Subject: Chemical delivery cabinet with glove ports

Dear design office,

Our wet-process tools take acids, ammonia or peroxide from 200 L drums. Today our people couple hoses on open drums and decant into canisters by hand. We want an exhausted cabinet with glove ports that holds one drum, feeds one tool and fills canisters. The feed line must be coupled to the drum and parted from it with the doors shut, and operators must see what their hands do.

We need 20 a year at about 60,000 euros each. You are a plastics fabricator with a small machine shop. Your cutting table takes sheet up to 1250 x 2500 mm, and we won't pay for moulds.

A drum is 585 mm across and 935 mm high, weighs up to 250 kg and has an S70 x 6 bung. Our trolley sets it down anywhere from 400 to 500 mm above the floor. The tool draws 12 L/min at 2.5 bar through 3/4 in flared tube. Canisters are 390 to 450 mm high; 20 L should take no more than six minutes, even while the tool draws.

The liquids are HF, HCl, H2O2 and NH4OH at 15 to 35 °C, and no metal may touch them. We stock 10 in filter cartridges with 222 ends. Lines must be rinsed and dried before anyone opens them. If a drum splits, its 200 L must stay inside. If air or power fails, the flow must stop by itself.

The space is 1500 mm wide, 1100 deep and 2500 high; only the operator's screen and keyboard may stand outside it. The back is against a wall, with a neighbour on the left. Our lift limits the empty cabinet to 400 kg.

From the ceiling come 230 V 16 A, dry air at 5 to 7 bar, nitrogen at 0.5 to 2 bar, deionised water, and a duct that fits a 160 mm spigot.

Regards,
Facilities, wet process

---

**What governs the design**

The drum sets the heights, the liquids set the materials, and the wall behind sets the access. I size the drum deck for 3000 N, against 2450 N for a 250 kg drum.

**1. One cabinet, two bays, a wet room behind**

- Drum and canister stand side by side, in bays 785 and 470 mm wide. A canister above the drum would have to be lifted over its top, at 1389 mm. Two cabinets would each need a process pump and controls, which the price speaks against.
- Pumps, valves and filter stand in a room 225 mm deep behind the drum bay. Rear doors would be simpler, but the back is against a wall. Two hatches in the bay's rear wall give access from the front, so the drum must be out for service.
- Air units and electrics sit in two steel enclosures in the right wall, behind a plastic wall that keeps the fumes off them. All services enter through the roof.

**2. A plastic shell on a small steel frame**

- The outer walls are 15 mm flame-retardant PP. Stainless sheet of 2 mm with a 10 mm PP lining weighs 25 kg/m² against 14. Over some 8 m² that adds about 90 kg and takes an estimated 350 kg past the limit of 400.
- PP would creep under a drum, so a frame of 40 x 40 x 2 stainless tube lies under the floor, outside the fumes. Each of the three deck bearers stands over a cross tube. If one tube took the whole drum at its middle, 3000 N x 726 mm / 4 / 3240 mm³ = 168 MPa at the vent hole in its underside, against about 210 MPa at yield.
- Over 20 K the shell grows by about 2.4 mm from its fixed point to the left wall (0.15 mm/m K x 793 mm). The frame stands 6 mm clear all round.
- The front is 1300 mm wide and the table takes 1250. The front is therefore two sheets, joined at 142 mm from the left. The doorway interrupts this seam, so little of it needs welding.

**3. A sump under a rolling deck**

- The door sill is at 450 mm and the rollers at 454, within the trolley's range.
- The sump floor is at 195 mm. About 1.0 m² x 255 mm up to the sill, less walls, bearers and decks, holds about 235 L.
- The drum stands over sixteen rollers. If only four carried it, each at one end, a 20 mm PP axle would see 750 N x 13 mm / 785 mm³ = 12 MPa. Yield is at about 30 MPa, but creep at 35 °C must be worked out before release.

**4. Coupling the drum through gloves**

- The drum's top is at 1389 mm, so the 200 mm glove ports are centred at 1496: their lower edge just clears it. This is high for short operators, who will need a step. As both arms are then in the gloves, it must be a wide platform with side rails, locked to the frame; its height and stowing place are to be worked out.
- A keyed insert with a dip tube screws into the S70 x 6 bung. A keyed head, parked on the left wall, is drawn onto it by a hand nut, M68 x 4. The keys code the chemical. A pin in the insert lifts the head's poppet by 5.5 mm; uncoupled, its suction way shuts.
- The dip tube is 870 mm long and there are 596 mm above the drum. The insert must be fitted in front of the cabinet, under local exhaust. Drums must instead come with insert and dip tube already in, under a tight cap, vented only for peroxide, that is taken off through the gloves; each drum then needs its own insert.
- The doors are tinted PVC, 8 mm thick. A single leaf would swing 754 mm into the trolley's path, so there are two. Their meeting edge has no frame behind it, and a stainless tube of 30 x 20 x 2 is sealed inside the lapping strip. A push of 100 N on the left port puts 45 N on that edge and bends the tube by about 0.8 mm; the gasket is squeezed by 1 mm. Solid PVC would bend by several millimetres.

**5. Moving liquid without metal**

- Nitrogen pressure in the drum would need no pump, but 2.5 bar on 0.27 m² of lid is 67 kN. An air-driven double diaphragm pump needs no motor in the fumes and stalls at its air pressure, which its regulator must limit to 5 bar. It displaces 2 x 5280 mm² x 8 mm = 84 mL a cycle, or 19 L/min at 225 cycles. A damper evens out its pulses.
- Pieces in the liquid's path are PTFE, PFA or PCTFE, with perfluoro O-rings. PTFE creeps under bolts, so PVDF plates spread the load, and disc springs follow the creep on pump manifolds and valves.
- Seven valves share two blocks: rinse, purge and drum; waste, supply, fill and return. Air opens them and springs shut them. A shut spring gives 405 N, against 343 N from 6 bar on a 27 mm circle. At 5 bar the air gives 528 N, against 455 N of spring when open.
- A 2.4 mm orifice limits filling: 4.5 mm² x 24.5 m/s x 0.62 = 4.1 L/min at 3 bar. Of the pump's 19 this leaves 14.9 for the tool's 12, before losses.
- The filter bowl is free of its cartridge after 263 mm and, with its drain valve off, has 290 mm to drop.

**Making 20 a year**

- *PP and PVC sheet:* nearly all routed. Many welded edges stand in grooves 3 mm deep with 0.4 mm of play, which replace welding jigs. Outlines have no undercuts.
- *Pump, valve, filter and coupling bodies:* milled or turned from plate and rod. Process and drain pump are identical, as are all seven actuators, to save set-ups and price.
- *Lines:* PFA tube; all but two are bent hot, 3/4 in tube to a 40 mm radius.
- *Frame, axles and pipes:* sawn stock. *Gaskets and mounting plates:* laser cut.
- *Bought:* enclosures, gloves, hinges, fittings, sensors, pneumatics, controller, screen, keyboard and their arms.

**Order of assembly**

1. Weld the shell on trestles, still without its roof, each outer wall to the sump floor before other sheets cover that seam.
2. Fill the sump with water and look for leaks.
3. Weld the frame, lower the shell onto it and weld on the cleats, then the roof.
4. Build pumps, damper, valve blocks and filter on a clean bench; screw them to the backboard through the hatches.
5. Fit lines, drum head, lance and roller decks.
6. Draw tubes and leads through the dry wall and tighten their glands; then slide in and equip the enclosures.
7. Fit controls, hatches and doors.
8. Test for leaks, trips and flow; flush and dry.

**Check against the brief**

- *Price:* not costed; to be priced against 60,000 euros before release. One cabinet for both jobs, repeated pumps and actuators, bought enclosures and no moulds serve it.
- *Cutting table:* met; the largest sheet is 1158 x 1910 mm.
- *Drum and trolley:* met; 726 mm of clear doorway, rollers at 454 mm.
- *Exhaust:* not shown; the buyer must name the duct's flow, and the draught at vents and open doors be worked out.
- *Sight of the hands:* helped by clear tinted doors and a lamp in the drum bay; whether port rings or meeting strip hide the coupling must be tried with the reach.
- *Coupling with doors shut:* to be tested for the insert's cap and the feed line, as the reach through the gloves isn't proven. Missed for the dip tube, which is fitted outside; the buyer must accept drums with inserts in.
- *12 L/min at 2.5 bar:* to be tested; the pump displaces 19. The outlet is 3/4 in flare.
- *Canisters:* the lance suits 375 to 480 mm, met. 20 L of water take about 5 minutes at 3 bar and 5.3 at 2.5. Strong HCl, with 0.2 bar lost in the drip valve, takes just over 6 at 2.5, so the orifice must grow; to be tested.
- *No metal in the liquid:* met while the diaphragms are whole. Behind a torn one are rubber and steel. A leak probe ahead of the rubber must stop the pump before the steel is wetted.
- *222 cartridge:* met; the head is bored 44 mm for its adapter.
- *Rinsing and drying:* missed for the drum head, its suction hose and the suction line, which lie ahead of the water and nitrogen valves; to be tested from the inlet block to the waste valve. The supply, fill and return lines beyond can be rinsed only towards tool, canister and parked head. With its suction drain shut, the parking socket must lift the poppet and send water and nitrogen through head, hose and suction line to waste. This takes two more valves and a larger valve island and controller, whose outputs are all in use.
- *200 L spill:* met, about 235 L.
- *Stop on loss of air or power:* the pump loses its air, but the valves aren't shown to shut. The 62 N left for shutting at 6 bar and the 73 N for opening at 5 must also cover seal friction, or spring and piston must grow; to be tested.
- *Space:* met with the doors shut, 1362 x 957 x 2200 mm over knobs and stack light, without screen, keyboard, their arms and the platform. Missed for open doors, which swing out of it, and for the platform in use, as only 143 mm are left in front; the buyer must allow both there before release.
- *400 kg:* estimated 350, to be weighed.
- *Services:* met for entry by the roof, the 160 mm spigot and power, 240 W of 3680. Missed for nitrogen: the damper's charge of 2.4 bar needs a bottle, and the purge regulator, set to 0.7 bar and made for 0.5 to 2, must give way to one that works below 0.5.
- *15 to 35 °C:* met for the shell's growth. Strong ammonia boils near 35 °C; whether the pump can draw it up 1.2 m must be worked out.
- *Weak spots:* the gasket at the meeting edge keeps only about 0.2 mm and needs a stiffer tube; the life of the PTFE folds in the pumps is untested and must be proven before release.

The platform, the capped drum inserts, the rinsing socket, the pumps' leak probes, the larger orifice, the stiffer tube at the meeting edge and the new purge regulator are not yet in the model that follows. All seven hold up its release.

design.py (build123d, millimetres) builds the pieces and their assembly, and ends with product, the parts list, where each made piece names the folder of its shop programs. Its other words: bodies: what moves as one, the first standing still; joins: how the copies of a body hold; joints: a tree, each at 0 in the pose drawn; stops: copies that meet at the end of a range; loops: pins that close a linkage; springs: their two ends; cables: drawn only; order: each copy with the way it comes from, and how far; show: about six seconds of the product at work; along: threaded on before the wire is fixed; carries: the load of its use; yearly: how many are made in a year; spec: the ratings, loads, sizes and flows of such a product; drives: what moves each axis; tools: tool points with their payload. Part 1 of 9:

FILE: design.py
"""Chemical delivery cabinet with glove ports, for one 200 L drum and a canister filling bay."""

import math
from functools import cache

from build123d import *


CUT = Mode.SUBTRACT
RIGHT, LEFT, BACK, FRONT, UP, DOWN = (1, 0, 0), (-1, 0, 0), (0, 1, 0), (0, -1, 0), (0, 0, 1), (0, 0, -1)


def mid(pair):
    return (pair[0] + pair[1]) / 2


def span(pair):
    return pair[1] - pair[0]


def about(centre, size):
    return centre - size / 2, centre + size / 2


def grown(pair, by):
    return pair[0] - by, pair[1] + by


def row(count, pitch, centre=0):
    return [centre + (k - (count - 1) / 2) * pitch for k in range(count)]


def polar(r, angles):
    return [(r * math.cos(math.radians(a)), r * math.sin(math.radians(a))) for a in angles]


def grid(us, vs):
    return [(u, v) for u in us for v in vs]


# ---- Cabinet. The origin is on the floor under its front left corner; a pair is (from, to).
WIDTH, DEPTH, HEIGHT, SKIRT = 1300, 900, 2000, 90
WALL, THIN, WASHER = 15, 10, 1.6
SEAL_GROOVE = 2.3  # for a cord of 3
FACE_GROOVE = (1.35, 0.75)  # width and depth for an O-ring between two faces, in cords
NUTS = {6: (10, 5.2), 8: (13, 6.8), 16: (24, 14.8)}  # ISO 4032: flats, height
WALL_THREAD = (2.5, WALL)  # a blind M5 hole from the outer face of a wall
HOUSING, HOUSING_PLAY = 3, 0.4  # floors, inner walls and brackets stand so deep in grooves before they are welded
INNER_X, INNER_Y, CEILING = (WALL, WIDTH - WALL), (WALL, DEPTH - WALL), HEIGHT - WALL
FRAME, FRAME_WALL, FRAME_Z = 40, 2, (130, 170)
FRAME_GAP = 6
FRAME_X, FRAME_Y = grown(INNER_X, -FRAME_GAP), grown(INNER_Y, -FRAME_GAP)
SUMP_FLOOR = 25
SUMP_Z = FRAME_Z[1] + SUMP_FLOOR
SEAM_X = 142  # the front is two sheets; their weld runs on under the doors
PARTITION_X = (800, 815)
BAY_X = (WALL, PARTITION_X[0])
BAY_WALL_Y = (645, 660)
FILL_X, FILL_WALL_Y = (PARTITION_X[1], INNER_X[1]), (440, 455)
FILL_FLOOR_Z, FILL_CEILING_Z = 625, 1685
FILL_SHELVES = [(FILL_FLOOR_Z - WALL, FILL_FLOOR_Z), (FILL_CEILING_Z, FILL_CEILING_Z + THIN)]
DRY_WALL_X, DRY_FLOOR_Z = (938, 953), (470, 485)
FILL_Y, DRY_X, DRY_Y = (WALL, FILL_WALL_Y[0]), (DRY_WALL_X[1], INNER_X[1]), (FILL_WALL_Y[1], INNER_Y[1])
HOUSED_X, HOUSED_Y, HOUSED_BAY_X, HOUSED_FILL_X, HOUSED_FILL_Y = (grown(pair, HOUSING) for pair in (INNER_X, INNER_Y, BAY_X, FILL_X, FILL_Y))
FILL_DRAINS = grid(row(3, 130, mid(FILL_X)), [368])
ARCH_X, ARCH_TOP, ARCH_R, ARCH_FOOT_R = (924, 1202), 366, 45, 10
RECESS_X, RECESS_Y = (890, FRAME_X[1] - FRAME - FRAME_GAP - THIN), 255
RECESS_SIDES = [(RECESS_X[0] - THIN, RECESS_X[0]), (RECESS_X[1], RECESS_X[1] + THIN)]
RECESS_SIDE_Y, RECESS_Z = grown((WALL, RECESS_Y), HOUSING), grown((SUMP_Z, FILL_FLOOR_Z - WALL), HOUSING)
RECESS_BACK_X, RECESS_BACK_Y, CHEEK_Z = (RECESS_X[0] - 2 * THIN, HOUSED_X[1]), (RECESS_Y, RECESS_Y + THIN), (FRAME_Z[0], RECESS_Z[1])
LEDGE_X, LEDGE_Y = RECESS_X[0] + THIN, RECESS_Y - THIN  # the sump floor stands out under the recess walls, as a land for their welds
BOARD = 20
BOARD_X, BOARD_Y, BOARD_Z = (90, 935), INNER_Y[1] - BOARD, (480, 1880)
EXHAUST_AT, EXHAUST_D, EXHAUST_WALL, EXHAUST_RISE = (660, 770), 160, 4, 130  # DN150 duct spigot
THROTTLE_RISE, THROTTLE_SPINDLE, THROTTLE_BLADE, THROTTLE_SWING, THROTTLE_CLAMP = 50, 12, 6, 75, 28  # sets the suction and never shuts fully
ROOF_HATCH_X, ROOF_HATCH_Y, ROOF_HATCH_R = (880, 1220), (150, 400), 20
ROOF_GASKET, ROOF_SCREW_LAP, ROOF_LAP = (2, 12), 21, 30  # from the edge of the hatch: its gasket, its screws and the rim of its cover
ROOF_SCREWS = grid(row(3, span(ROOF_HATCH_X) / 2 + ROOF_SCREW_LAP), row(2, span(ROOF_HATCH_Y) + 2 * ROOF_SCREW_LAP))
CHASE_HATCHES, CHASE_HATCH, CHASE_COVER = [(710, 1150), (610, 1925)], (280, 96), (330, 120, 6)  # in the right wall, at the unions of air and nitrogen
CHASE_SCREWS = grid(row(2, 306), row(2, 80))

# ---- Base frame and sump
SUMP_FLOOR_Z = (FRAME_Z[1], FRAME_Z[1] + WALL)  # the tongue that stands in the walls
WELL_AT, WELL_D, WELL_WALL, WELL_Z = (700, 753), 160, 4, 135  # the low point from which the drain pump draws
RUNNER_X = (FRAME_X[0] + FRAME / 2, mid(PARTITION_X), FRAME_X[1] - FRAME / 2)
DRUM_DECK_X, DRUM_DECK_Y, CAN_DECK_Y = row(2, 392, mid(BAY_X)), 332, 228
BEARER_Y = row(3, 288, DRUM_DECK_Y)  # the outer two lie beyond the end rollers
LONG_CROSS_Y = (FRAME_Y[0] + FRAME / 2, *BEARER_Y[1:], FRAME_Y[1] - FRAME / 2)
SHORT_CROSS_Y = (LEDGE_Y + FRAME_GAP + FRAME / 2, FRAME_Y[1] - FRAME / 2)
FOOT_Y, FOOT_D, FOOT_PAD, FOOT_HEIGHT = (45, 855), 52, 16, 150
FOOT_HOLE, WELD_VENT = 18, 4
CLEAT_Y, CLEAT, FIXED_POINT = (360, 740), (100, 20, 20), (600, 480)  # cleats under the outer runners, and beside the middle runner and a cross tube
# Between level lands for the walls, both floors are dished: the sump's toward a gutter that runs to the well, the filling bay's toward its drains.
FALL, PAN_LIP, PAN_LAND, PAN_R, GUTTER, LIMBER = 0.01, 1, 10, 10, 40, 80
PAN_X, PAN_Y = grown(INNER_X, -PAN_LAND), grown(INNER_Y, -PAN_LAND)
SUMP_PANS = [*[(grown(BAY_X, -PAN_LAND), grown(BEARER_Y[k:k + 2], -PAN_LAND - WALL / 2)) for k in range(2)], *[(about(x, LIMBER - 2 * PAN_LAND), PAN_Y) for x in DRUM_DECK_X],
             (PAN_X, (BAY_WALL_Y[1] + PAN_LAND, PAN_Y[1])), (grown(FILL_X, -PAN_LAND), (RECESS_BACK_Y[1] + PAN_LAND, PAN_Y[1])), (grown((FILL_X[0], RECESS_BACK_X[0] - THIN), -PAN_LAND), PAN_Y)]
GUTTER_DEPTH = 2 * PAN_LIP + FALL * (WELL_AT[1] - PAN_Y[0])  # at its left end
FILL_PAN = (grown(FILL_X, -PAN_LAND), (65, 384))

# ---- Doors: across and up in their wall. They lie flush in a rebate, on a gasket.
PANE, DOOR_GAP, LAP, DOOR_R = 8, 2, 14, 35
SPONGE, GASKET, GASKET_WIDTH = 3, 2, 8  # a gasket as it is cut, the room into which it is squeezed, and its width
DRUM_DOOR_X, DRUM_DOOR_Z = (32, 786), (436, 1826)
LEFT_LEAF_X = (DRUM_DOOR_X[0], mid(DRUM_DOOR_X) - DOOR_GAP / 2)
RIGHT_LEAF_X = (mid(DRUM_DOOR_X) + DOOR_GAP / 2, DRUM_DOOR_X[1])
FILL_DOOR_X, FILL_DOOR_Z = (828, 1270), (672, 1656)
SIDE_DOOR_Y, SIDE_DOOR_Z, SMALL_R = (70, 450), (672, 1620), 18
HATCH_X, HATCH_HEIGHT, HATCH_Z = (116, 726), 640, (862, 1566)
DRUM_HINGES, FILL_HINGES, SIDE_HINGES, HATCH_HINGES = row(3, 530), row(3, 380), row(3, 369), row(2, 440)
HINGE_HEIGHT, HINGE_REACH, HINGE_RISE, HINGE_SCREW, HINGE_PITCH, HINGE_SEAT, HINGE_COVER = 50, 28, 8, 20, 24, -2, (12, 36)
HINGE_SEAMS = (16, 20)  # round each end of the barrel, from its middle
HANDLE_X, HANDLE_PITCH, HANDLE_RISE = 381, 117, 42
HATCH_HANDLE = (span(HATCH_X) / 2 - 21, 27)
CAM_LOCK_EDGE, CAM_LOCK_DROP, CAM_LOCK_D, CAM_SQUARE, CAM = 35, 91, 14, 8, (38, 18, 5)  # the cam's reach, width and thickness
T_HANDLE, T_HANDLE_Z = (12, 50), (22, 32)
HATCH_LOCK, SIDE_LOCK = (span(HATCH_X) / 2 - CAM_LOCK_EDGE, -CAM_LOCK_DROP), (CAM_LOCK_EDGE - span(SIDE_DOOR_Y) / 2, -CAM_LOCK_DROP)
PANEL_LOCKS, PANEL_PULL = grid([-HATCH_LOCK[0]], HATCH_HINGES), 80  # the upper hatch is drawn so far out, and lowered under the hoses
ASTRAGAL, ASTRAGAL_X, ASTRAGAL_COVER = (36, span(DRUM_DOOR_Z) - 2 * LAP - 4, 25), 407, 3
ASTRAGAL_CORE, CORE_WALL, CORE_ROOM = (30, 20, 1320), 2, (30.4, 20.1, 1334)
MEETING_GASKET_X = 417  # on the astragal, behind the right leaf
VENT, VENT_RISE, VENT_RIM = (228, 128), 90, 12
VENT_HOLES, VENT_HOLE_D = grid(row(7, 30), row(2, 38)), 15
TAB, TAB_SCREWS, TAB_SEAT, TAB_X = (46, 32), row(2, 30), 8, (342, 525, 962)
TAB_DROP, SWITCH_RISE, SIDE_SWITCH_Y = LAP + 2 + TAB[1] / 2, 12, 125
SWITCHES = [(x, top + SWITCH_RISE) for x, top in zip(TAB_X, (DRUM_DOOR_Z[1], DRUM_DOOR_Z[1], FILL_DOOR_Z[1]))]
SIDE_SWITCH = (SIDE_SWITCH_Y, SIDE_DOOR_Z[1] + SWITCH_RISE)
DOOR_TAG, DOOR_TAG_AT = (12, 3), (SIDE_SWITCH_Y - mid(SIDE_DOOR_Y), span(SIDE_DOOR_Z) / 2 - LAP - 7)  # the side door's switch reads it across 8

# ---- Latches: a quarter turn draws two bars from behind lintel and sill
LATCH_X, LATCH_D, LATCH_RISE, LATCH_HOLE = (464, 888), 102, 12, 70
KNOB_D, KNOB_STEM, LATCH_SEAT = 64, 56, 4
KNOB_SEAL_Z = -2  # an O-ring seals the knob, and its friction keeps it where it is turned
CRANK_D, CRANK_PIN, CRANK_PIN_D, CRANK_PIN_LENGTH = 72, 12.7, 10, 8  # 3 N m on one jammed bar bend a pin with 12 MPa
LATCH_SCREWS = polar(44, (0, 120, 240))
CRANK_SCREWS, CRANK_Z = [(-20, 0), (20, 0)], (-14.3, -8.3)
CRANK_PINS = [(CRANK_PIN, CRANK_PIN), (-CRANK_PIN, -CRANK_PIN)]
BAR_WIDTH, BAR_Z, BAR_BITE, BAR_LEAD, BAR_LEAD_ANGLE = 24, (-WALL - THIN, -WALL), 15, 6, 30
DRUM_GUIDES, FILL_GUIDES = (130, 640), (130, 440)

# ---- Glove ports
PORT_X, PORT_Z = row(2, 418, mid(DRUM_DOOR_X)), 1496
PORT_D, PORT_BORE, PORT_FLANGE, SLEEVE_D, SLEEVE = 274, 200, 20, 220, 60
CLAMP_RING, CUFF_GROOVES, CUFF_Z, GLOVE_BULGE, PORT_HOLE = 12, (-37, -50), (-28, -62), 56, SLEEVE_D + 0.5
GLOVE, CUFF_GROOVE, CUFF_CORD = 0.8, (7, 4), 5
CUFF_SEAT = SLEEVE_D - 2 * (CUFF_GROOVE[1] - GLOVE)  # stretches a ring of 190 by 12 %, so that it grips with 80 N
PORT_SCREWS, PORT_THREAD, PORT_SEAL = polar(120, range(0, 360, 45)), 14, (256, 3)  # the O-ring lies under the flange, outside the screws
# Sections of a hanging glove, from its port: height, across, depth, half width, half thickness, twist
LEFT_GLOVE = [(20, 0, 86, 84, 18, 0), (-60, -2, 91, 100, 27, 0), (-142, 17, 90, 84, 27, 0), (-254, 22, 87, 64, 25, 8),
              (-387, 28, 85, 46, 22, 38), (-470, 34, 85, 42, 16, 60), (-543, 37, 85, 50, 13, 68), (-580, 37, 85, 47, 12, 68)]
RIGHT_GLOVE = [(20, 0, 86, 84, 18, 0), (-60, 18, 91, 106, 27, 0), (-149, 35, 90, 113, 27, 0), (-272, 21, 87, 104, 25, 0),
               (-360, 2, 85, 85, 22, 0), (-437, -17, 85, 67, 18, 0), (-520, -27, 85, 61, 14, 0), (-572, -32, 85, 60, 12, 0)]
LEFT_FINGERS = [(-34, 66, -3), (-11.5, 88, -1), (11.5, 94, 1), (34, 84, 3)]  # place across the hand, length, splay
RIGHT_FINGERS = [(42, 52, -2), (8, 80, -7), (-20, 72, -10), (-42, 82, -4)]

# ---- Controls on the front
BUTTON_COLUMN, BUTTON_ROW, BUTTON_HOLE, BUTTON_PANEL = 1206, 1732, 22.3, 6  # IEC 60947-5-1, 22 mm
BUTTONS = [(BUTTON_COLUMN, 1821), (BUTTON_COLUMN, 1779), (BUTTON_COLUMN, BUTTON_ROW), *[(x, BUTTON_ROW) for x in row(3, -67, 1046)]]
BUZZER_AT, STOP_AT, STOP_STROKE = (BUTTON_COLUMN, 1946), (BUTTON_COLUMN, 1886), 5
BEACON_TIER = 40  # the stack light stands at the rear of the roof
DISPLAY_AT, DISPLAY_HOLE = (1092, 1878), 45  # DIN 43700, 48 x 48

# ---- Screen, keyboard and pedal
ARM_X, ARM_Y, ARM_PIN, ARM_HUB = 1375, 30, 20, 36
KEY_ARM_Z, SCREEN_ARM_Z = 861, 1290
MOUNT_SCREWS, BACKING = (-118, 14), 20
KEY_LINK, KEY_RISER, SCREEN_LINK = (230, 36), (126, 175), (285, 170)  # reach, rise
KEY_SWING, KEY_BEND, SCREEN_SWING, FACING, KEY_TILT, SCREEN_TILT = -7.5, 5, 0, -32, 23, 17
SCREEN, KEYBOARD, VESA = (330, 310), (395, 200), grid(row(2, 75), row(2, 75))  # VESA 75
PICTURE, TRACKBALL = (256, 226), (160, -30)
TILT_AXIS, TILT_REACH, TRAY_AT = (0, -66, 22), 20, (0, -8, 54)
PEDAL_AT, PEDAL, TREADLE_AXIS = (1087, -14, 0), (122, 150, 164), (0, 140, 62)

ROLLER_D, ROLLER_WALL, ROLLER_LENGTH, ROLLER_PITCH, ROLLER_END, AXLE_D = 50, 2.8, 358, 75, 4, 20
ROLLER_SEAT, ROLLER_SEAT_DEPTH, RAIL_HEIGHT, RAIL_DROP, RAIL_END, RAIL_GAP = 45, 22, 60, 40, 30, 1
SILL_CLEAR, RAIL_NOTCH = 4, (22, 6)  # the rollers stand so far over the sill; notches locate the rails on the bearers
DECK_Z = DRUM_DOOR_Z[0] + LAP + SILL_CLEAR
BEARER_TOP = DECK_Z - ROLLER_D / 2 - RAIL_DROP
DRUM_ROLLERS, CAN_ROLLERS = row(8, ROLLER_PITCH), row(5, ROLLER_PITCH)
DRUM_STOP = (20, 40)
CHOCK, CHOCK_X, CHOCK_Z, CHOCK_STEP, CHOCK_RIM = (48, 20), 361.5, (278, 448), 328, 20  # raised, it stands between vent and astragal; a push of 1000 N bends it with 10 MPa
CHOCK_POCKET_Z = (CHOCK_Z[0] - CHOCK_RIM, 410)  # its cheeks guide the raised chock by the body, and keep it upright
DECK_WIDTH, DECK_CLEAT = ROLLER_LENGTH + 2 * (RAIL_GAP + WALL), (-12, 28)  # a cleat's reach from the corner of the canister deck

# ---- Wet side. Ports are G1/2; lines are 3/4 in PFA tube in flare fittings.
G12, G12_PITCH, G18, G18_PITCH, PORT_DEPTH, PORT_REACH, BORE = 20.955, 1.814, 9.728, 0.907, 15, 9.5, 14
TUBE_D, TUBE_WALL, TUBE_R, TUBE_SEAT, FITTING, BULKHEAD_D = 19.05, 1.57, 40, 28, 50, 36
FITTING_SEAL, SMALL_FITTING_SEAL, SMALL_REACH = (22, 2), (11, 1.5), 7  # O-rings under the collars of G1/2 and G1/8 stubs; 5 bar shear a port's thread with 1.3 MPa
PUMP_X, PUMP_Z, PUMP_SIDE, PUMP_CENTRE, PUMP_HEAD, PUMP_STROKE = 520, (975, 680), 140, 64, 54, 8  # process pump, drain pump; 225 cycles a minute give 19 L
CHAMBER_D, DIAPHRAGM_D, DIAPHRAGM, BACKUP, PISTON_D, SHAFT_D = 112, 128, 1.5, 2, 52, 16
DIAPHRAGM_STACK = DIAPHRAGM + BACKUP
FOLD_PITCH, FOLD_R, FOLD_WEB = 9.5, 3, 0.5  # the end of a stroke strains the folds by 0.9 % in bending and 0.8 % round the hoop
FOLDS = row(3, FOLD_PITCH, (PISTON_D + CHAMBER_D) / 4)
DIAPHRAGM_SEAL, HUB_SEAL = (118, 3), (36, 2)  # O-rings behind rim and hub keep pressing when the PTFE creeps
INNER_PISTON, OUTER_PISTON, PISTON_COLLAR, RIM_SQUEEZE, SPANNER_HOLES = 4, 9, 18, 0.2, grid(row(2, 41), [0])
PISTON_HUB, PISTON_THREAD, SHAFT_THREAD = (30, 28), 23, 20  # run dry at 5 bar: 6 MPa in the outer piston's thread, 10 in its disc
SHAFT_STUD, HEAD_ROOM = INNER_PISTON + SHAFT_THREAD, PUMP_STROKE / 2 + 1
PUMP_LENGTH, SHAFT_LENGTH = PUMP_CENTRE + 2 * PUMP_HEAD, PUMP_CENTRE - 2 * (DIAPHRAGM_STACK + INNER_PISTON)
SPIGOT, SPIGOT_PLAY, END_PLATE, SHAFT_BUSH_D, SHAFT_BUSH_LENGTH = 3, 0.2, 12, 20, SHAFT_LENGTH - PUMP_STROKE - 2
BUSH_SEAT, BUSH_RING = (32, SHAFT_BUSH_LENGTH / 2 - 3), (19, 1.2)  # the ring is to DIN 471
PUMP_ROD, MANIFOLD_ROD, DAMPER_ROD = 225, 270, 135
MANIFOLD_STRAP, DISC_SPRINGS = (50, 10), (18, 6.2, 4)  # each rod is set to 750 N, against 520 N at 5 bar; that is 0.4 MPa on the PTFE, and 0.5 of growth adds 165 N
AIR_WAYS, AIR_SEAL_SEAT = row(2, 18), (12, 1.5)
BALL_D, BALL_X, CAGE_D, CAGE = 22, 62, 22.5, 28
BALL_RISE = math.sqrt(BALL_D**2 - BORE**2) / 2
MANIFOLD = (PUMP_LENGTH + 12, 70, 40)
MANIFOLD_RISE = (PUMP_SIDE + MANIFOLD[2]) / 2
TIE_RODS, MANIFOLD_RODS = grid(row(2, 104), row(2, 104)), row(2, 54)
FOOT_PLATE, FOOT_PLATE_SCREWS, FOOT_PLATE_BOLTS = (60, 284, 12), row(2, 70), row(2, 256)
AIR_VALVE_SCREWS = grid(row(2, 26), row(2, 50))
PIPE_Y = BOARD_Y - FOOT_PLATE[2] - PUMP_SIDE / 2
VALVE_X, VALVE_Z, VALVE_COUNTS, VALVE_PITCH = (520, 550), (1330, 1600), (3, 4), 60  # inlet block, outlet block
STATIONS, BLOCK_LENGTHS = [row(n, VALVE_PITCH) for n in VALVE_COUNTS], [n * VALVE_PITCH + 10 for n in VALVE_COUNTS]
BLOCK_WIDTH, BLOCK_DEPTH, BASE_WIDTH, BASE_DEPTH, COMMON_DEPTH, BRANCH_DEPTH = 70, 60, 110, 40, 42, 18
VALVE_Y = BOARD_Y - BASE_DEPTH - BLOCK_DEPTH
COMMON_Y = VALVE_Y + COMMON_DEPTH
ACTUATOR, CYLINDER, CYLINDER_D, CYLINDER_FLOOR, VALVE_CAP, CAP_FLANGE, VALVE_LIFT, SEAT_DEPTH = 56, 40, 40, 16, 40, 20, 2, 6
VALVE_SPRING_Z, MEMBRANE_D, SEAT_D, PILOT_Z, STEM_SEAL_Z = (30, 75), 46, 13, 19, 9
MEMBRANE, MEMBRANE_WEB, BEAD_AT, BEAD_R = 1, 0.4, 13.5, 4  # at full lift the bead of a membrane is strained by 1.4 %; 5 bar stress it to 5 MPa
MEMBRANE_ROOM, RIM_SEAL, RIM_GROOVE, RIM_TONGUE = 7, (40, 1.5), (2, 1.1), (37.6, 36)  # the O-ring lies under the rim, on its wet side
VALVE_DISCS = (12.5, 6.2, 4.8)  # each screw is set to 600 N, against 500 from tongue, O-ring, spring and 5 bar; 0.3 of growth adds 150 N
VALVE_SPRING_D, VALVE_SPRING_WIRE, VALVE_SPRING_COILS, VALVE_SPRING_FREE = 34, 4.5, 5.5, 61  # 405 N shut, against 343 N from 6 bar under the membrane; open, 455 N and 460 MPa
POPPET_STUD, POPPET_THREAD = 14, 18
CHECK_VALVE, GAS_CHECK, DRIP_VALVE, LINE_SENSOR, TUBE_STUB, FLOAT_RISE = 70, 48, 20, 68, 50, 15
FILL_ORIFICE = 2.4  # passes 4 L/min at 3 bar, and leaves the tool 15
WASTE_MANIFOLD, WASTE_INLETS, WASTE_REACH = 80, row(3, 27, 52), 45  # its branches take filter drain, relief valve and vent valve, beyond the waste valve
DRAIN_VALVE, DRAIN_VALVE_AXIS, WATER_REGULATOR = 56, 22, 90
ACTUATOR_SCREWS, BASE_SCREWS = grid(row(2, 42), row(2, 42)), [grid(row(2, (n - 2) * VALVE_PITCH), row(2, 92)) for n in VALVE_COUNTS]
FILTER_X, FILTER_Z, BOWL_HEXAGON = 240, 1790, (46, 15)  # the bowl can drop 290, and is off its cartridge after 263
FILTER_SIDE, FILTER_HEAD_Z, BOWL_D, BOWL_Z, FILTER_SCREWS = 116, (-57, 30), 96, (-306, -25), grid(row(2, 60), [19])
BOWL_PITCH, BOWL_THREAD, BOWL_FLOOR, THREAD_RELIEF, ADAPTER_Z, FILTER_VENTS = 3, 24, 18, 6, -9, grid([0], row(2, 66))  # at 5 bar: 2.4 MPa in the wall, 1.4 in the thread, up to 6 at the drain in the floor
BOWL_BORE, BOWL_SPIGOT, BOWL_SHOULDER, BOWL_SEAL_Z, FILTER_INLET, FILTER_STRAP = 78, 90, BOWL_Z[1] - 11, BOWL_Z[1] - 4.5, 31, (96, 22, 6)
DAMPER_X, DAMPER_Z = PUMP_X - (MANIFOLD[0] + PUMP_SIDE) / 2 - TUBE_SEAT - TUBE_STUB, PUMP_Z[0] + MANIFOLD_RISE  # close-coupled to the process pump
DAMPER_BODY, DAMPER_DOME, DAMPER_TRAVEL, DAMPER_GAS = 50, 45, 5, 13  # the membrane goes so far each way; the gas room is so deep that 5 bar just fail to bring it to the boss
DAMPER_BED = (4.5, 2.6, 0.5)  # how far each fold has sunk when the hub lies on the floor
HOSE_X, SUCTION_Z, RETURN_Z = 765, 1690, 1750
FILL_LINE_X, FILL_LINE_Z, FILL_LOOP_Z, SUCTION_LOOP_Z = 860, 1560, 1810, 1490
FILL_UNION_Y, UNION_BRACKET = (330, 330 + WALL), 70  # the fill line runs unbroken into the filling bay, where both nuts of its union are reached by the door
DRAIN_X, SUMP_LINE_X, FEED_LOOP_X, FILTER_LOOP_X, OUTLET_LOOP_X = 910, 740, 750, 60, 800
(RINSE_X, PURGE_X, DRUM_X), (WASTE_X, SUPPLY_X, FILLING_X, RETURN_X) = ([x + u for u in us] for x, us in zip(VALVE_X, STATIONS))
CLIP_WIDTH, CLIPS = 26, [(DRAIN_X, 1100), (DRAIN_X, 1700), (SUMP_LINE_X, 510), (SUPPLY_X, 1850), (WASTE_X, 1850)]
SUMP_SENSORS_X, SUMP_SENSORS_Y, SUMP_BRACKET_Z = (800, 690), 810, 300  # float switch over the floor, leak probe in the well
SUMP_BRACKET_X, SUMP_BRACKET_Y, SUCTION_GAP, PROBE_GAP = (665, 835), (765, INNER_Y[1]), 6, 12
LEAD_BRACKET_X, LEAD_BRACKET, LEAD_BRACKETS_Z = 785, (75, 30), (516, 880, 1090, 1215, 1290, 1485, 1560)
FILTER_DRAIN_WAY, FILTER_TOP_WAYS = (1375, 338), [(1930, 380), (1950, 362)]  # height and x of the runs from the filter to the waste manifold
DRUM_SENSOR_AT, CAN_SENSOR_AT, FUME_SENSOR_AT = (270, 516), (1135, 720), (745, 565)
SMALL_TUBE, SMALL_TUBE_R, SMALL_NUT, WATER_LOOP_Z = 9.52, 30, 14, 1500  # 3/8 in, for water and nitrogen
LAMP_AT, LAMP_SCREWS = (mid(BAY_X), 230), row(2, 480)
WATER_AT, AIR_AT, GAS_AT, MAINS_AT, SIGNAL_AT, BEACON_AT = (330, 720), (1200, 482), (1250, 482), (1200, 575), (1040, 788), (1150, 820)

# Corners of the rigid lines, from seat to seat
BRANCH_Z = [z + BLOCK_WIDTH / 2 + TUBE_SEAT for z in VALVE_Z]
BLOCK_SEATS, PUMP_SEAT = [x + length / 2 + TUBE_SEAT for x, length in zip(VALVE_X, BLOCK_LENGTHS)], PUMP_X + MANIFOLD[0] / 2 + TUBE_SEAT
DAMPER_SEAT, FILTER_SEATS = DAMPER_X - PUMP_SIDE / 2 - TUBE_SEAT, about(FILTER_X, FILTER_SIDE + 2 * TUBE_SEAT)
BAY_SEAT, ROOF_SEAT, INTAKE_Z = BAY_WALL_Y[1] + TUBE_SEAT, CEILING - TUBE_SEAT, [z - MANIFOLD_RISE for z in PUMP_Z]
SUCTION_LINE = [(HOSE_X, BAY_SEAT, SUCTION_Z), (HOSE_X, PIPE_Y, SUCTION_Z), (HOSE_X, PIPE_Y, SUCTION_LOOP_Z), (DRUM_X, PIPE_Y, SUCTION_LOOP_Z), (DRUM_X, PIPE_Y, BRANCH_Z[0])]
FEED_LINE = [(BLOCK_SEATS[0], COMMON_Y, VALVE_Z[0]), (FEED_LOOP_X, COMMON_Y, VALVE_Z[0]), (FEED_LOOP_X, PIPE_Y, INTAKE_Z[0]), (PUMP_SEAT, PIPE_Y, INTAKE_Z[0])]
FILTER_LINE = [(DAMPER_SEAT, PIPE_Y, DAMPER_Z), (FILTER_LOOP_X, PIPE_Y, DAMPER_Z), (FILTER_LOOP_X, COMMON_Y, FILTER_Z), (FILTER_SEATS[0], COMMON_Y, FILTER_Z)]
OUTLET_LINE = [(FILTER_SEATS[1], COMMON_Y, FILTER_Z), (OUTLET_LOOP_X, COMMON_Y, FILTER_Z), (OUTLET_LOOP_X, COMMON_Y, VALVE_Z[1]), (BLOCK_SEATS[1], COMMON_Y, VALVE_Z[1])]
SUPPLY_LINE, WASTE_LINE = ([(x, PIPE_Y, BRANCH_Z[1] + body), (x, PIPE_Y, ROOF_SEAT)] for x, body in ((SUPPLY_X, DRIP_VALVE), (WASTE_X, WASTE_MANIFOLD)))
FILL_LINE = [(FILLING_X, PIPE_Y, BRANCH_Z[1]), (FILLING_X, PIPE_Y, FILL_LOOP_Z), (FILL_LINE_X, PIPE_Y, FILL_LOOP_Z), (FILL_LINE_X, PIPE_Y, FILL_LINE_Z),
             (FILL_LINE_X, FILL_UNION_Y[1] + TUBE_SEAT, FILL_LINE_Z)]
RETURN_LINE = [(RETURN_X, PIPE_Y, BRANCH_Z[1] + DRIP_VALVE), (RETURN_X, PIPE_Y, RETURN_Z), (HOSE_X, PIPE_Y, RETURN_Z), (HOSE_X, BAY_SEAT, RETURN_Z)]
SUMP_LINE = [(PUMP_SEAT, PIPE_Y, INTAKE_Z[1]), (SUMP_LINE_X, PIPE_Y, INTAKE_Z[1]), (SUMP_LINE_X, PIPE_Y, WELL_Z + HOUSING + SUCTION_GAP)]
DRAIN_LINE = [(PUMP_SEAT, PIPE_Y, PUMP_Z[1] + MANIFOLD_RISE), (DRAIN_X, PIPE_Y, PUMP_Z[1] + MANIFOLD_RISE), (DRAIN_X, PIPE_Y, ROOF_SEAT)]
WATER_LINE = [(*WATER_AT, CEILING - WATER_REGULATOR + SMALL_NUT), (*WATER_AT, WATER_LOOP_Z), (RINSE_X, PIPE_Y, WATER_LOOP_Z), (RINSE_X, PIPE_Y, VALVE_Z[0] + BLOCK_WIDTH / 2 + CHECK_VALVE - SMALL_NUT)]

# ---- Drum head, parked on the left wall, and filling lance
HEAD_AT, HEAD_STEM, HEAD_CAP, HEAD_D, BARREL_D, NOSE_D = (WALL + 15, 170, 1752), 80, 35, 76, 46, 26
HEAD_PORTS, HEAD_THREAD, HEAD_PITCH, HEAD_FLANGE_Z, KEY_RING, POPPET_LIFT = row(2, 40), 68, 4, (55, 60), 13, 6
WAIST = 0.3  # the key ring and the splash cap snap into a waist so deep
HEAD_SPIGOT, FLASH_ROOM = 3, 3  # the stem stands so far out of the nut, and is fused into a recess of the cap that leaves room for the bead
KEY_ANGLES, KEY_LEAD, NOSE, HEAD_SEALS_Z = (20, 120, 240), 1.5, 14, (6, 19, 33)
WAY_D, WAY_R, RETURN_ANGLES, HEAD_CHANNEL, POPPET_SEAT, SOCKET_FLOOR, KEY_R = 5, 17, row(3, 25), 14, 16, -7, 26
GAS_WAYS, GAS_PORTS, GALLERY_Z = grid([0], row(2, 2 * WAY_R)), grid([0], row(2, 42)), 26  # blanket gas and breather
POPPET_BORE, POPPET_FLATS, POPPET_SPRING_Z, SNAP_RING = 22, 17, (36, 70), (23.2, 15, 3)  # the spring shuts it with 2.4 N, twenty times its weight
BUNG_THREAD, BUNG_PITCH, BUNG_RELIEF, BUNG_SEAL = 70, 6, (62.4, 9), (62, 5)  # S70x6 to EN 12713, the 2 in bung of a 200 L plastic drum
INSERT_FLANGE, INSERT_FLANGE_Z, INSERT_END, INSERT_FLOOR, INSERT_PIN = 84, (8, 26), -22, (-12, -4), (8, 11.5)  # the pin lifts the poppet by 5.5
INSERT_SUCTION, INSERT_RETURN, INSERT_GAS, INSERT_GALLERY = polar(8, range(0, 360, 60)), polar(19, range(30, 360, 60)), polar(27, (0, 180)), (54, 3)
DIP_TUBE, INSERT_AT, INSERT_HOLDER, HOLDER_Z = (25.4, 870), (60, 400), (100, 74, 30), (1440, 1440 + WALL)  # the holder's width, hole and mouth
LANCE_ARM_END, LANCE_ARM_WIDTH, LANCE_GUSSET = 25, 40, (150, 70)
LANCE_AT, LANCE_D, LANCE_HEAD, LANCE_Z, LANCE_ARM_Z, SPLASH_Z = (1168, 150), 20, 25, (1145, 1350), (1215, 1240), (1175, 1185)
LANCE_BORE, LANCE_TIP = 8, 80  # narrow enough to hold its liquid under the shut drip valve; the tip enters canisters from 375 to 480 high
PROBE_D, PROBE_AT = 6, polar(20, [50])[0]  # the overfill probe stands behind the lance, and ends 30 under the splash cap as that does
LANCE_REACH, GUSSET_TOP = HOUSED_FILL_Y[1] - LANCE_AT[1], LANCE_ARM_Z[0] + HOUSING

# ---- Pneumatic and electric enclosures, in the right wall
BOX_X, BOX_Y, BOX_HEIGHT, BOX_SHEET = (DRY_WALL_X[1], WIDTH - 2), (510, 870), 600, 1.5
BOX_LEFT, BOX_RIGHT = grown(BOX_Y, -BOX_SHEET)
AIR_BOX_Z, POWER_BOX_Z = DRY_FLOOR_Z[1], 1215
BOX_MOUTH_Y, BOX_MOUTH_Z, BOX_LIP = grown(BOX_Y, -18), (12, 572), 10
BOX_HINGE, BOX_HINGE_Z, BOX_LOCK_Y = (WIDTH + 6, 868), row(2, 494, 288), 550
BOX_BOLTS, POST, EARTH_STUD, DOOR_STUDS = grid([1012], (14, 582)), 80, (28, 1270), grid([828], (57, 543))
PLATE_X, PLATE_Y, PLATE_Z, PLATE = 968, (530, 850), (13, 588), 2.5
PLATE_SCREWS, PLATE_STUD = grid((543, 828), (23, 577)), 8
GLAND_X, LOOM_X, AIR_GLANDS_Y, POWER_GLANDS_Y, FLOOR_GLANDS_Y = 1040, 1100, (557, 579, 665, 686, 707, 751, 773), row(12, 24, 680), row(14, 23, 690)
CHASE_Y, CHASE_Z, CHASE_LANES, GAS_LANES = 482, row(16, 30, 800), row(16, 5.5, 864), (8, 10)  # a spanner passes between the caps of the glands
POST_Z, POST_BLOCK_Z = (1050, POWER_BOX_Z + BOX_HEIGHT), (AIR_BOX_Z, 535)
GUIDE_Y, GUIDE_RIM, GUIDES_Z = (670, 750), 8, (550, 1040, 1400)
GROMMET_X, GROMMET_Z = (1010, 1150), (690, 845)
AIR_RAIL_Y, ISLAND_AT, REGULATORS_AT, SERVICE_AT = (545, 683), (605, 942), [(657, 797), (716, 679)], (680, 527)
REGULATOR_RISE, SERVICE_RISE, MODULE = 32, 44, 47
REGULATOR_SCREWS, SERVICE_SCREWS = grid(row(2, 38), [42]), grid(row(2, 158), [29])
SOLENOID_AT, SOLENOID_SCREWS = (743, 988), [(15, -8), (15, 14)]
DISTRIBUTOR_AT, DISTRIBUTOR_SCREWS, EARTH_AT = (790, 988), grid(row(2, 18), [0]), (743, 618)
SHELF_X, SHELF_Z, SHELF_REACH, SHELF_STUDS = (1160, 1245), 908, 70, grid((1172, 1233), [880])
PROPORTIONAL_AT, LOW_REGULATOR_AT = (1205, 556), (1190, 654)
SHELF_BACK_Y, SHELF_BACK_Z = (BOX_LEFT, BOX_LEFT + PANE), (SHELF_Z - 42, SHELF_Z - PANE + HOUSING)
SHELF_GUSSET_X, SHELF_GUSSET_Y = about(PROPORTIONAL_AT[0], PANE), (SHELF_BACK_Y[1] - HOUSING, SHELF_BACK_Y[1] + 52)
LOW_REGULATOR_STUDS = grid(row(2, 56, LOW_REGULATOR_AT[0]), [LOW_REGULATOR_AT[1] - 32])
GAS_LINE, GAS_VALVE_Z, GAS_FILTER_Z, GAS_TEE_Z = (1200, 811), 898, (728, 803), 675
AIR_INLET, GAUGE_TEE_AT, BLANKET_AT = (1000, 828), (1245, 769), (1140, 784, 694)
BLANKET_PLATE_X, BLANKET_PLATE_Z, BLANKET_STUDS = (1000, 1285), (608, 704), grid((1186, 1275), [662])
GAS_OUTLETS, PURGE_TEE_Y, UNION_Y = [(1195, 795), (1228, 780), (1195, 746)], 633, 628
OUTLET_TUBE_Y = (BOX_Y[0] + 4, PURGE_TEE_Y - 22)
SECOND_OUTLET = (GAS_OUTLETS[1][0] - GAS_OUTLETS[0][0], GAS_OUTLETS[0][1] - GAS_OUTLETS[1][1])
POWER_RAILS, POWER_RAIL, DUCTS = (150, 310, 470), 290, (70, 230, 390, 545)
INTERFACE_AT, INTERFACE, INTERFACE_SCREWS = (780, 150), (100, 72), grid(row(2, 90), row(2, 62))
SUPPLY_PLUG, DRAIN_PLUG, CONTROL_PLUG, UNIT_PLUGS = (-30, 26), (30, 26), (0, 26), grid((-28, -7, 8, 19, 30), [-26])
TERMINAL_RAIL_Y, RAIL_SCREW, DUCT_PITCH, SPACER, BOX_STOP_AT = 620, 8, 200, 10, (mid(BOX_Y), 330)
ISOLATOR_AT, ISOLATOR, ISOLATOR_PLATE, ISOLATOR_KNOB, ISOLATOR_POLES, PADLOCK = (mid(BOX_Y), 450), (50, 62), (65, 6), 52, grid([0], row(2, 32)), (7, 14)
DOOR_LEAD, LEAD_CLIP, LEAD_CLIP_X, LEAD_CLIP_REACH, LEAD_SAG = 7, (10, 42), 1175, 100, 100  # a clip's width and height; between two, a lead hangs in a loop
DOOR_LEAD_DROPS = (*[v for _, v in ISOLATOR_POLES], ISOLATOR_AT[1] - BOX_STOP_AT[1])  # under the isolator's axis: its two leads, and the emergency stop's
POWER_EARTH_AT, FLOOR_STUD, FLOOR_STUD_Y, LOCK_WASHER, LUG, LUG_MOUTH = (708, 150), (BOX_SHEET, 1276), grown(BOX_Y, -30), 0.7, 0.8, (22, 0, 2.5)
STUD_FLANGE = (12, 2)
AIR_TEES_Y, ELBOW, PILOT_ELBOW = (609, 579), 15, 8
UNION_ELBOW, UNION_ELBOWS_Z, PURGE_ELBOW_Z, PURGE_ELBOW_TURN = 18, (887, 775), 94, 25
AIR_LEG, AIR_CHECK = 22, 30
# Units on the electric plate: width, height, depth, place along the rail, rail.
MAINS_TERMINALS, BREAKER, CONTACTOR, POWER_SUPPLY = (27, 60, 48, [575], 2), (36, 84, 72, [613], 2), (45, 80, 88, [707, 660], 2), (60, 110, 125, [804], 2)
FUSES = (36, 90, 70, [750], 2)
CONTROLLER, SAFETY_RELAY, TERMINALS = (180, 100, 78, [650], 1), (23, 100, 115, [770, 795], 1), (108, 60, 48, [TERMINAL_RAIL_Y], 0)
TOGGLE_D, TOGGLE_WIDTH, TOGGLE_SINK, TOGGLE_THROW = 14, 28, 3, 70
STUD, GAUGE, SERVICE_END, PILOTS, PROPORTIONAL_SCREWS = 16, 19, 84, row(8, 6.8, 5.5), [(-16, 12), (16, 12)]
GAUGE_D, NEEDLE_ANGLES = (36, 42, 50), (47, 165, 52, 155)  # pump regulators, service unit, nitrogen
GAS_TUBE, GAS_TUBE_WALL, GAS_TUBE_Z = 12.7, 1.2, (GAS_VALVE_Z + 36, AIR_BOX_Z + BOX_HEIGHT - 12)
BLANKET_BRACKET, BLANKET_WEB = (about(0, 50), (-36, 28)), 18
WEB_U, WEB_V = ((edges[0], edges[0] + size) for edges, size in zip(BLANKET_BRACKET, (BLANKET_WEB, PANE)))  # from the regulator's axis
BLANKET_WEB_Y = grown((BLANKET_AT[1], BOX_RIGHT - PANE), HOUSING)
AIR_RAIL_SCREWS = grid(grown(AIR_RAIL_Y, -RAIL_SCREW), [ISLAND_AT[1]])
AIR_UNIT_SCREWS = [(y + u, z + v) for (y, z), screws in (*[(p, REGULATOR_SCREWS) for p in REGULATORS_AT], (SERVICE_AT, SERVICE_SCREWS), (SOLENOID_AT, SOLENOID_SCREWS),
                                                        (DISTRIBUTOR_AT, DISTRIBUTOR_SCREWS)) for u, v in screws]
POWER_RAIL_SCREWS = grid(row(2, span(AIR_RAIL_Y) - 2 * RAIL_SCREW, TERMINAL_RAIL_Y), POWER_RAILS[:1]) + grid(row(2, POWER_RAIL - 2 * RAIL_SCREW, mid(BOX_Y)), POWER_RAILS[1:])
DUCT_SCREWS = grid(row(2, DUCT_PITCH, mid(BOX_Y)), DUCTS)
AIR_PLATE_HOLES = [(y, z - AIR_BOX_Z) for y, z in (*AIR_RAIL_SCREWS, *AIR_UNIT_SCREWS, EARTH_AT)]
POWER_PLATE_HOLES = [*POWER_RAIL_SCREWS, *DUCT_SCREWS, POWER_EARTH_AT]
SPACER_HOLES = [(INTERFACE_AT[0] + u, INTERFACE_AT[1] + v) for u, v in INTERFACE_SCREWS]

# ---- Ways through the walls
ROOF_BULKHEADS = grid((SUPPLY_X, DRAIN_X, WASTE_X), [PIPE_Y])
BLANKET_GLAND, CABLE_WINDOW, PEDAL_GLAND, DIFFUSER_AT = (HOSE_X, 1800), (1125, 1910), (1115, 540), (GAS_OUTLETS[1][0], 1950)
CONDUIT, CONDUIT_Y, OVERFILL_GLAND = (20, 10.5), grown((RECESS_Y, FILL_WALL_Y[1]), 8), (1160, 1480)
CABLE_WINDOW_SIZE, LEAD_Z, LEAD_RAMP = (160, 50), 1924, 70  # the leads come in at this height, over the rim of their tray
TRAY, TRAY_SHEET, TRAY_Y, TRAY_BRACKET = (104, 20), 4, (140, 800), (50, 14, 14)  # a bracket's depth at wall and tip, and its horns
TRAY_Z, TRAY_LANES, TRAY_BRACKETS_Y = CABLE_WINDOW[1] - CABLE_WINDOW_SIZE[1] / 2, row(10, 8.5, CABLE_WINDOW[0]), grown(TRAY_Y, -15)
PARTITION_GLANDS, ARM_GLANDS = grid(row(4, 36, 212), [LEAD_Z]), grid([58], (SCREEN_ARM_Z - 14, KEY_ARM_Z - 14))
LEAD_HANGERS = [(x, PARTITION_GLANDS[k][0]) for x, k in ((400, 1), (590, 0), (640, 1))]
CEILING_GLANDS = [(TAB_X[2], 110), (1230, SIDE_SWITCH_Y), *grid([1270], (58, 80))]


# ---- Places

def at(point, way=UP, x=None):
    """The place whose z axis runs from the point along the way."""
    return Location(Plane(point, x_dir=x or (BACK if abs(way[0]) > 0.9 else RIGHT), z_dir=way))


def on_front(x, z, y=0):
    """Facing the operator: x to the right, y up, z out of the wall."""
    return at((x, y, z), FRONT)


def on_side(y, z, x=WIDTH):
    """Facing right: x to the rear, y up, z out of the wall."""
    return at((x, y, z), RIGHT)


def on_plate(y, z):
    return on_side(y, z, PLATE_X)


def spots(frames, points, z=0, way=UP):
    """A pattern of places in each of the frames."""
    return [frame * at((u, v, z), way) for frame in frames for u, v in points]


def point(frame, x=0, y=0, z=0):
    return [round(v, 4) for v in (frame * Pos(x, y, z)).position]


def heading(frame, way=UP):
    return [round(v, 6) for v in (frame * Pos(*way)).position - frame.position]


# ---- Features, used inside BuildPart

def pad(xs, ys, zs, r=0, mode=Mode.ADD, plane=Plane.XY):
    """A rectangle with corner radius r, extruded through zs."""
    with BuildSketch(plane.offset(zs[0])) as outline:
        with Locations((mid(xs), mid(ys))):
            RectangleRounded(span(xs), span(ys), r) if r else Rectangle(span(xs), span(ys))
    extrude(outline.sketch, span(zs), dir=plane.z_dir, mode=mode)


def slab(width, height, zs, r=0, mode=Mode.ADD):
    pad(about(0, width), about(0, height), zs, r, mode)

def figure(sketch, corners, r=0):
    """Inside the sketch, a polygon with corner radius r. A corner's third value is a radius of its own."""
    with BuildLine(mode=Mode.PRIVATE) as outline:
        Polyline(*[corner[:2] for corner in corners], close=True)
    make_face(outline.edges())
    for u, v, *own in corners:
        if own or r:
            fillet(sketch.vertices().sort_by_distance((u, v, 0))[0], own[0] if own else r)


def prism(corners, zs, plane=Plane.XY, r=0, mode=Mode.ADD):
    """A polygon with corner radius r, extruded through zs."""
    with BuildSketch(plane.offset(zs[0])) as outline:
        figure(outline, corners, r)
    extrude(outline.sketch, span(zs), dir=plane.z_dir, mode=mode)


def boss(d, start, way, length, mode=Mode.ADD):
    with BuildSketch(Plane(start, z_dir=way)) as circle:
        Circle(d / 2)
    extrude(circle.sketch, length, dir=way, mode=mode)


def drill(d, start, way, depth):
    boss(d, start, way, depth, CUT)


def discs(d, points, zs, mode=Mode.ADD, plane=Plane.XY):
    with BuildSketch(plane.offset(zs[0])) as circles:
        with Locations(*points):
            Circle(d / 2)
    extrude(circles.sketch, span(zs), dir=plane.z_dir, mode=mode)


def holes(d, points, zs, plane=Plane.XY):
    discs(d, points, zs, CUT, plane)


def slots(length, width, points, zs, turn=0, plane=Plane.XY):
    with BuildSketch(plane.offset(zs[0])) as outlines:
        with Locations(*points):
            SlotOverall(length, width, rotation=turn)
    extrude(outlines.sketch, span(zs), dir=plane.z_dir, mode=CUT)


def sunk_holes(size, points, z, way, depth):
    """Clearance holes for ISO 10642 screws, which go in along the way."""
    with Locations(*[at((u, v, z), tuple(-c for c in way)) for u, v in points]):
        CounterSinkHole({4: 4.5, 5: 5.5, 6: 6.6, 8: 9}[size] / 2, 1.12 * size, depth, 90)


def hexagon(flats, start, way, length, mode=Mode.ADD):
    with BuildSketch(Plane(at(start, way))) as outline:
        RegularPolygon(flats / 2, 6, major_radius=False)
    extrude(outline.sketch, length, dir=way, mode=mode)


def turned(profile, mode=Mode.ADD, place=Location()):
    """A closed profile of (radius, z), revolved about the z axis of the place."""
    with BuildSketch(Plane(place * Location(Plane.XZ))) as section:
        figure(section, profile)
    revolve(section.sketch, Axis(place), mode=mode)


def ring(outside, inside, zs, mode=Mode.ADD, place=Location()):
    turned([(inside / 2, zs[0]), (outside / 2, zs[0]), (outside / 2, zs[1]), (inside / 2, zs[1])], mode, place)


def flutes(d, circle, count, zs):
    holes(d, polar(circle / 2, [k * 360 / count for k in range(count)]), zs)


def face_groove(seal, z, way=UP, backed=True):
    """For an O-ring in the face at z, whose piece lies along the way. The outer wall backs the ring against the pressure, unless it hugs a stub."""
    (bore, cord), (width, depth) = seal, (share * seal[1] for share in FACE_GROOVE)
    outside = bore + cord + (cord if backed else width)
    ring(outside, outside - 2 * width, (0, depth), CUT, at((0, 0, z), way))


def fall(ends, low, top):
    """Corners of a bottom that falls from the height top at the first end, and from the second end too, to the place low."""
    return [(u, top - FALL * (low - ends[0] - abs(u - low))) for u in sorted({*ends, low})]


def dish(pans, xs, ys, low, top):
    """Pans within xs and ys in the top of a floor, with one bottom that falls to y = low."""
    bottom = fall(ys, low, top - PAN_LIP)
    for pan in pans:
        pad(*pan, (top / 2, top), PAN_R, CUT)
    prism([*bottom, (ys[1], 0), (ys[0], 0)], xs, Plane.YZ)


def doorway(us, vs, r):
    """The opening for a flush door in a wall, with its rebate."""
    pad(grown(us, -LAP), grown(vs, -LAP), (0, WALL), r - LAP, CUT)
    pad(grown(us, DOOR_GAP), grown(vs, DOOR_GAP), (WALL - PANE - GASKET, WALL), r + DOOR_GAP, CUT)


def housing(us, vs, face):
    """The groove in one face of a wall that places and carries the edge of another sheet. Its round ends run past that edge."""
    width, length = sorted((span(us) + HOUSING_PLAY, span(vs) + HOUSING_PLAY))
    slots(length + width, width, [(mid(us), mid(vs))], about(face, 2 * HOUSING), 90 * (span(vs) > span(us)))


def plain_plate(width, height, thickness, r=0):
    with BuildPart() as part:
        slab(width, height, (0, thickness), r)
    return part.part


def plain_ring(outside, inside, length):
    with BuildPart() as part:
        ring(outside, inside, (0, length))
    return part.part


# ---- Standard parts

@cache
def cap_screw(d, length):
    with BuildPart() as part:
        head = {3: 5.5, 4: 7, 5: 8.5, 6: 10, 8: 13}[d] / 2
        turned([(0, -length), (d / 2, -length), (d / 2, 0), (head, 0), (head, 0.9 * d), (head - 0.1 * d, d), (0, d)])
        hexagon({3: 2.5, 4: 3, 5: 4, 6: 5, 8: 6}[d], (0, 0, d), DOWN, 0.55 * d, CUT)
    return part.part


@cache
def button_screw(d, length):
    with BuildPart() as part:
        head = {3: 5.7, 4: 7.6, 5: 9.5, 6: 10.5}[d] / 2
        turned([(0, -length), (d / 2, -length), (d / 2, 0), (head, 0), (head, 0.1 * d), (0.8 * head, 0.35 * d), (0.45 * head, 0.55 * d), (0, 0.55 * d)])
        hexagon(0.6 * d, (0, 0, 0.55 * d), DOWN, 0.35 * d, CUT)
    return part.part


@cache
def sunk_screw(d, length):
    with BuildPart() as part:
        turned([(0, -length), (d / 2, -length), (d / 2, -0.62 * d), (1.12 * d, 0), (0, 0)])
        hexagon(0.6 * d, (0, 0, 0), DOWN, 0.4 * d, CUT)
    return part.part


@cache
def hex_nut(d):
    flats, height = NUTS[d]
    with BuildPart() as part:
        hexagon(flats, (0, 0, 0), UP, height)
        drill(d, (0, 0, 0), UP, height)
    return part.part


def lock_nut(d):
    """With a nylon insert."""
    flats, height = NUTS[d]
    with BuildPart() as part:
        add(hex_nut(d))
        turned([(d / 2, height), (0.47 * flats, height), (0.4 * flats, height + 0.3 * d), (d / 2, height + 0.3 * d)])
    return part.part


def make_dome_nut():
    """M5."""
    with BuildPart() as part:
        hexagon(8, (0, 0, 0), UP, 4)
        turned([(0, 4), (3.75, 4), (3.75, 10, 3.5), (0, 10)])
        drill(5, (0, 0, 0), UP, 7.5)
    return part.part


def make_flange_nut():
    """M6."""
    with BuildPart() as part:
        hexagon(10, (0, 0, 0), UP, 6)
        boss(14, (0, 0, 0), UP, 1.2)
        drill(6, (0, 0, 0), UP, 6)
    return part.part


@cache
def washer(d):
    return plain_ring(2 * d, d + 0.4, WASHER)


@cache
def rod(d, length, way=DOWN):
    with BuildPart() as part:
        boss(d, (0, 0, 0), way, length)
    return part.part


@cache
def o_ring(bore, cord):
    with BuildPart() as part:
        Torus((bore + cord) / 2, cord / 2)
    return part.part


def face_seats(seal, faces):
    """Where O-rings lie in the grooves of these faces."""
    return [face * Pos(0, 0, FACE_GROOVE[1] * seal[1] / 2) for face in faces]


# ---- Base frame

def frame_tube(length):
    slab(FRAME, FRAME, about(0, length), 2 * FRAME_WALL)
    slab(FRAME - 2 * FRAME_WALL, FRAME - 2 * FRAME_WALL, about(0, length), FRAME_WALL, CUT)


def make_frame_runner():
    with BuildPart() as part:
        frame_tube(span(FRAME_Y))
        for z in row(2, span(FOOT_Y)):
            drill(FOOT_HOLE, (0, -FRAME / 2, z), BACK, FRAME_WALL)
    return part.part


def cross_tube(runners):
    with BuildPart() as part:
        frame_tube(span(runners) - FRAME)
        drill(WELD_VENT, (0, -FRAME / 2, 0), BACK, FRAME_WALL)
    return part.part


def make_long_cross_tube():
    return cross_tube(RUNNER_X[:2])


def make_short_cross_tube():
    return cross_tube(RUNNER_X[1:])


def make_foot_pad():
    with BuildPart() as part:
        slab(30, 38, (0, FOOT_PAD), 3)
        holes(16, [(0, 0)], (0, FOOT_PAD))
    return part.part


def make_levelling_foot():
    with BuildPart() as part:
        turned([(0, 0), (FOOT_D / 2, 0, 2), (FOOT_D / 2, 10, 8), (11, 16, 3), (11, 22, 2), (8, 22), (8, FOOT_HEIGHT), (0, FOOT_HEIGHT)])
    return part.part


def make_frame_cleat():
    return plain_plate(*CLEAT)


# ---- Shell: routed PP sheet, hot-gas welded. A wall lies flat, with the cabinet's own across and up as its x and y.

def front_sheet(xs):
    pad(xs, (SKIRT, HEIGHT), (0, WALL))
    doorway(DRUM_DOOR_X, DRUM_DOOR_Z, DOOR_R)
    housing((HOUSED_X[0], LEDGE_X), SUMP_FLOOR_Z, 0)


def bay_housings(face):
    """For the bay wall and the bearers under the drum."""
    housing(BAY_WALL_Y, (SUMP_Z, CEILING), face)
    for y in BEARER_Y:
        housing(about(y, WALL), (SUMP_Z, BEARER_TOP), face)


def fill_housings(us, face):
    """For the floor and the ceiling of the filling bay."""
    for zs in FILL_SHELVES:
        housing(us, zs, face)


def recess_housings(sides, face):
    """In a floor, for the back and these sides of the pedal recess."""
    housing(RECESS_BACK_X, RECESS_BACK_Y, face)
    for xs in sides:
        housing(xs, RECESS_SIDE_Y, face)


def hinge_holes(edge, side, heights, zs, middle=0, d=5):
    """For the hinge leaves on one side of a door's edge: tapped M5 in a wall, clear in a pane."""
    holes(d, [(edge + side * HINGE_SCREW, middle + h + v) for h in heights for v in row(2, HINGE_PITCH)], zs)
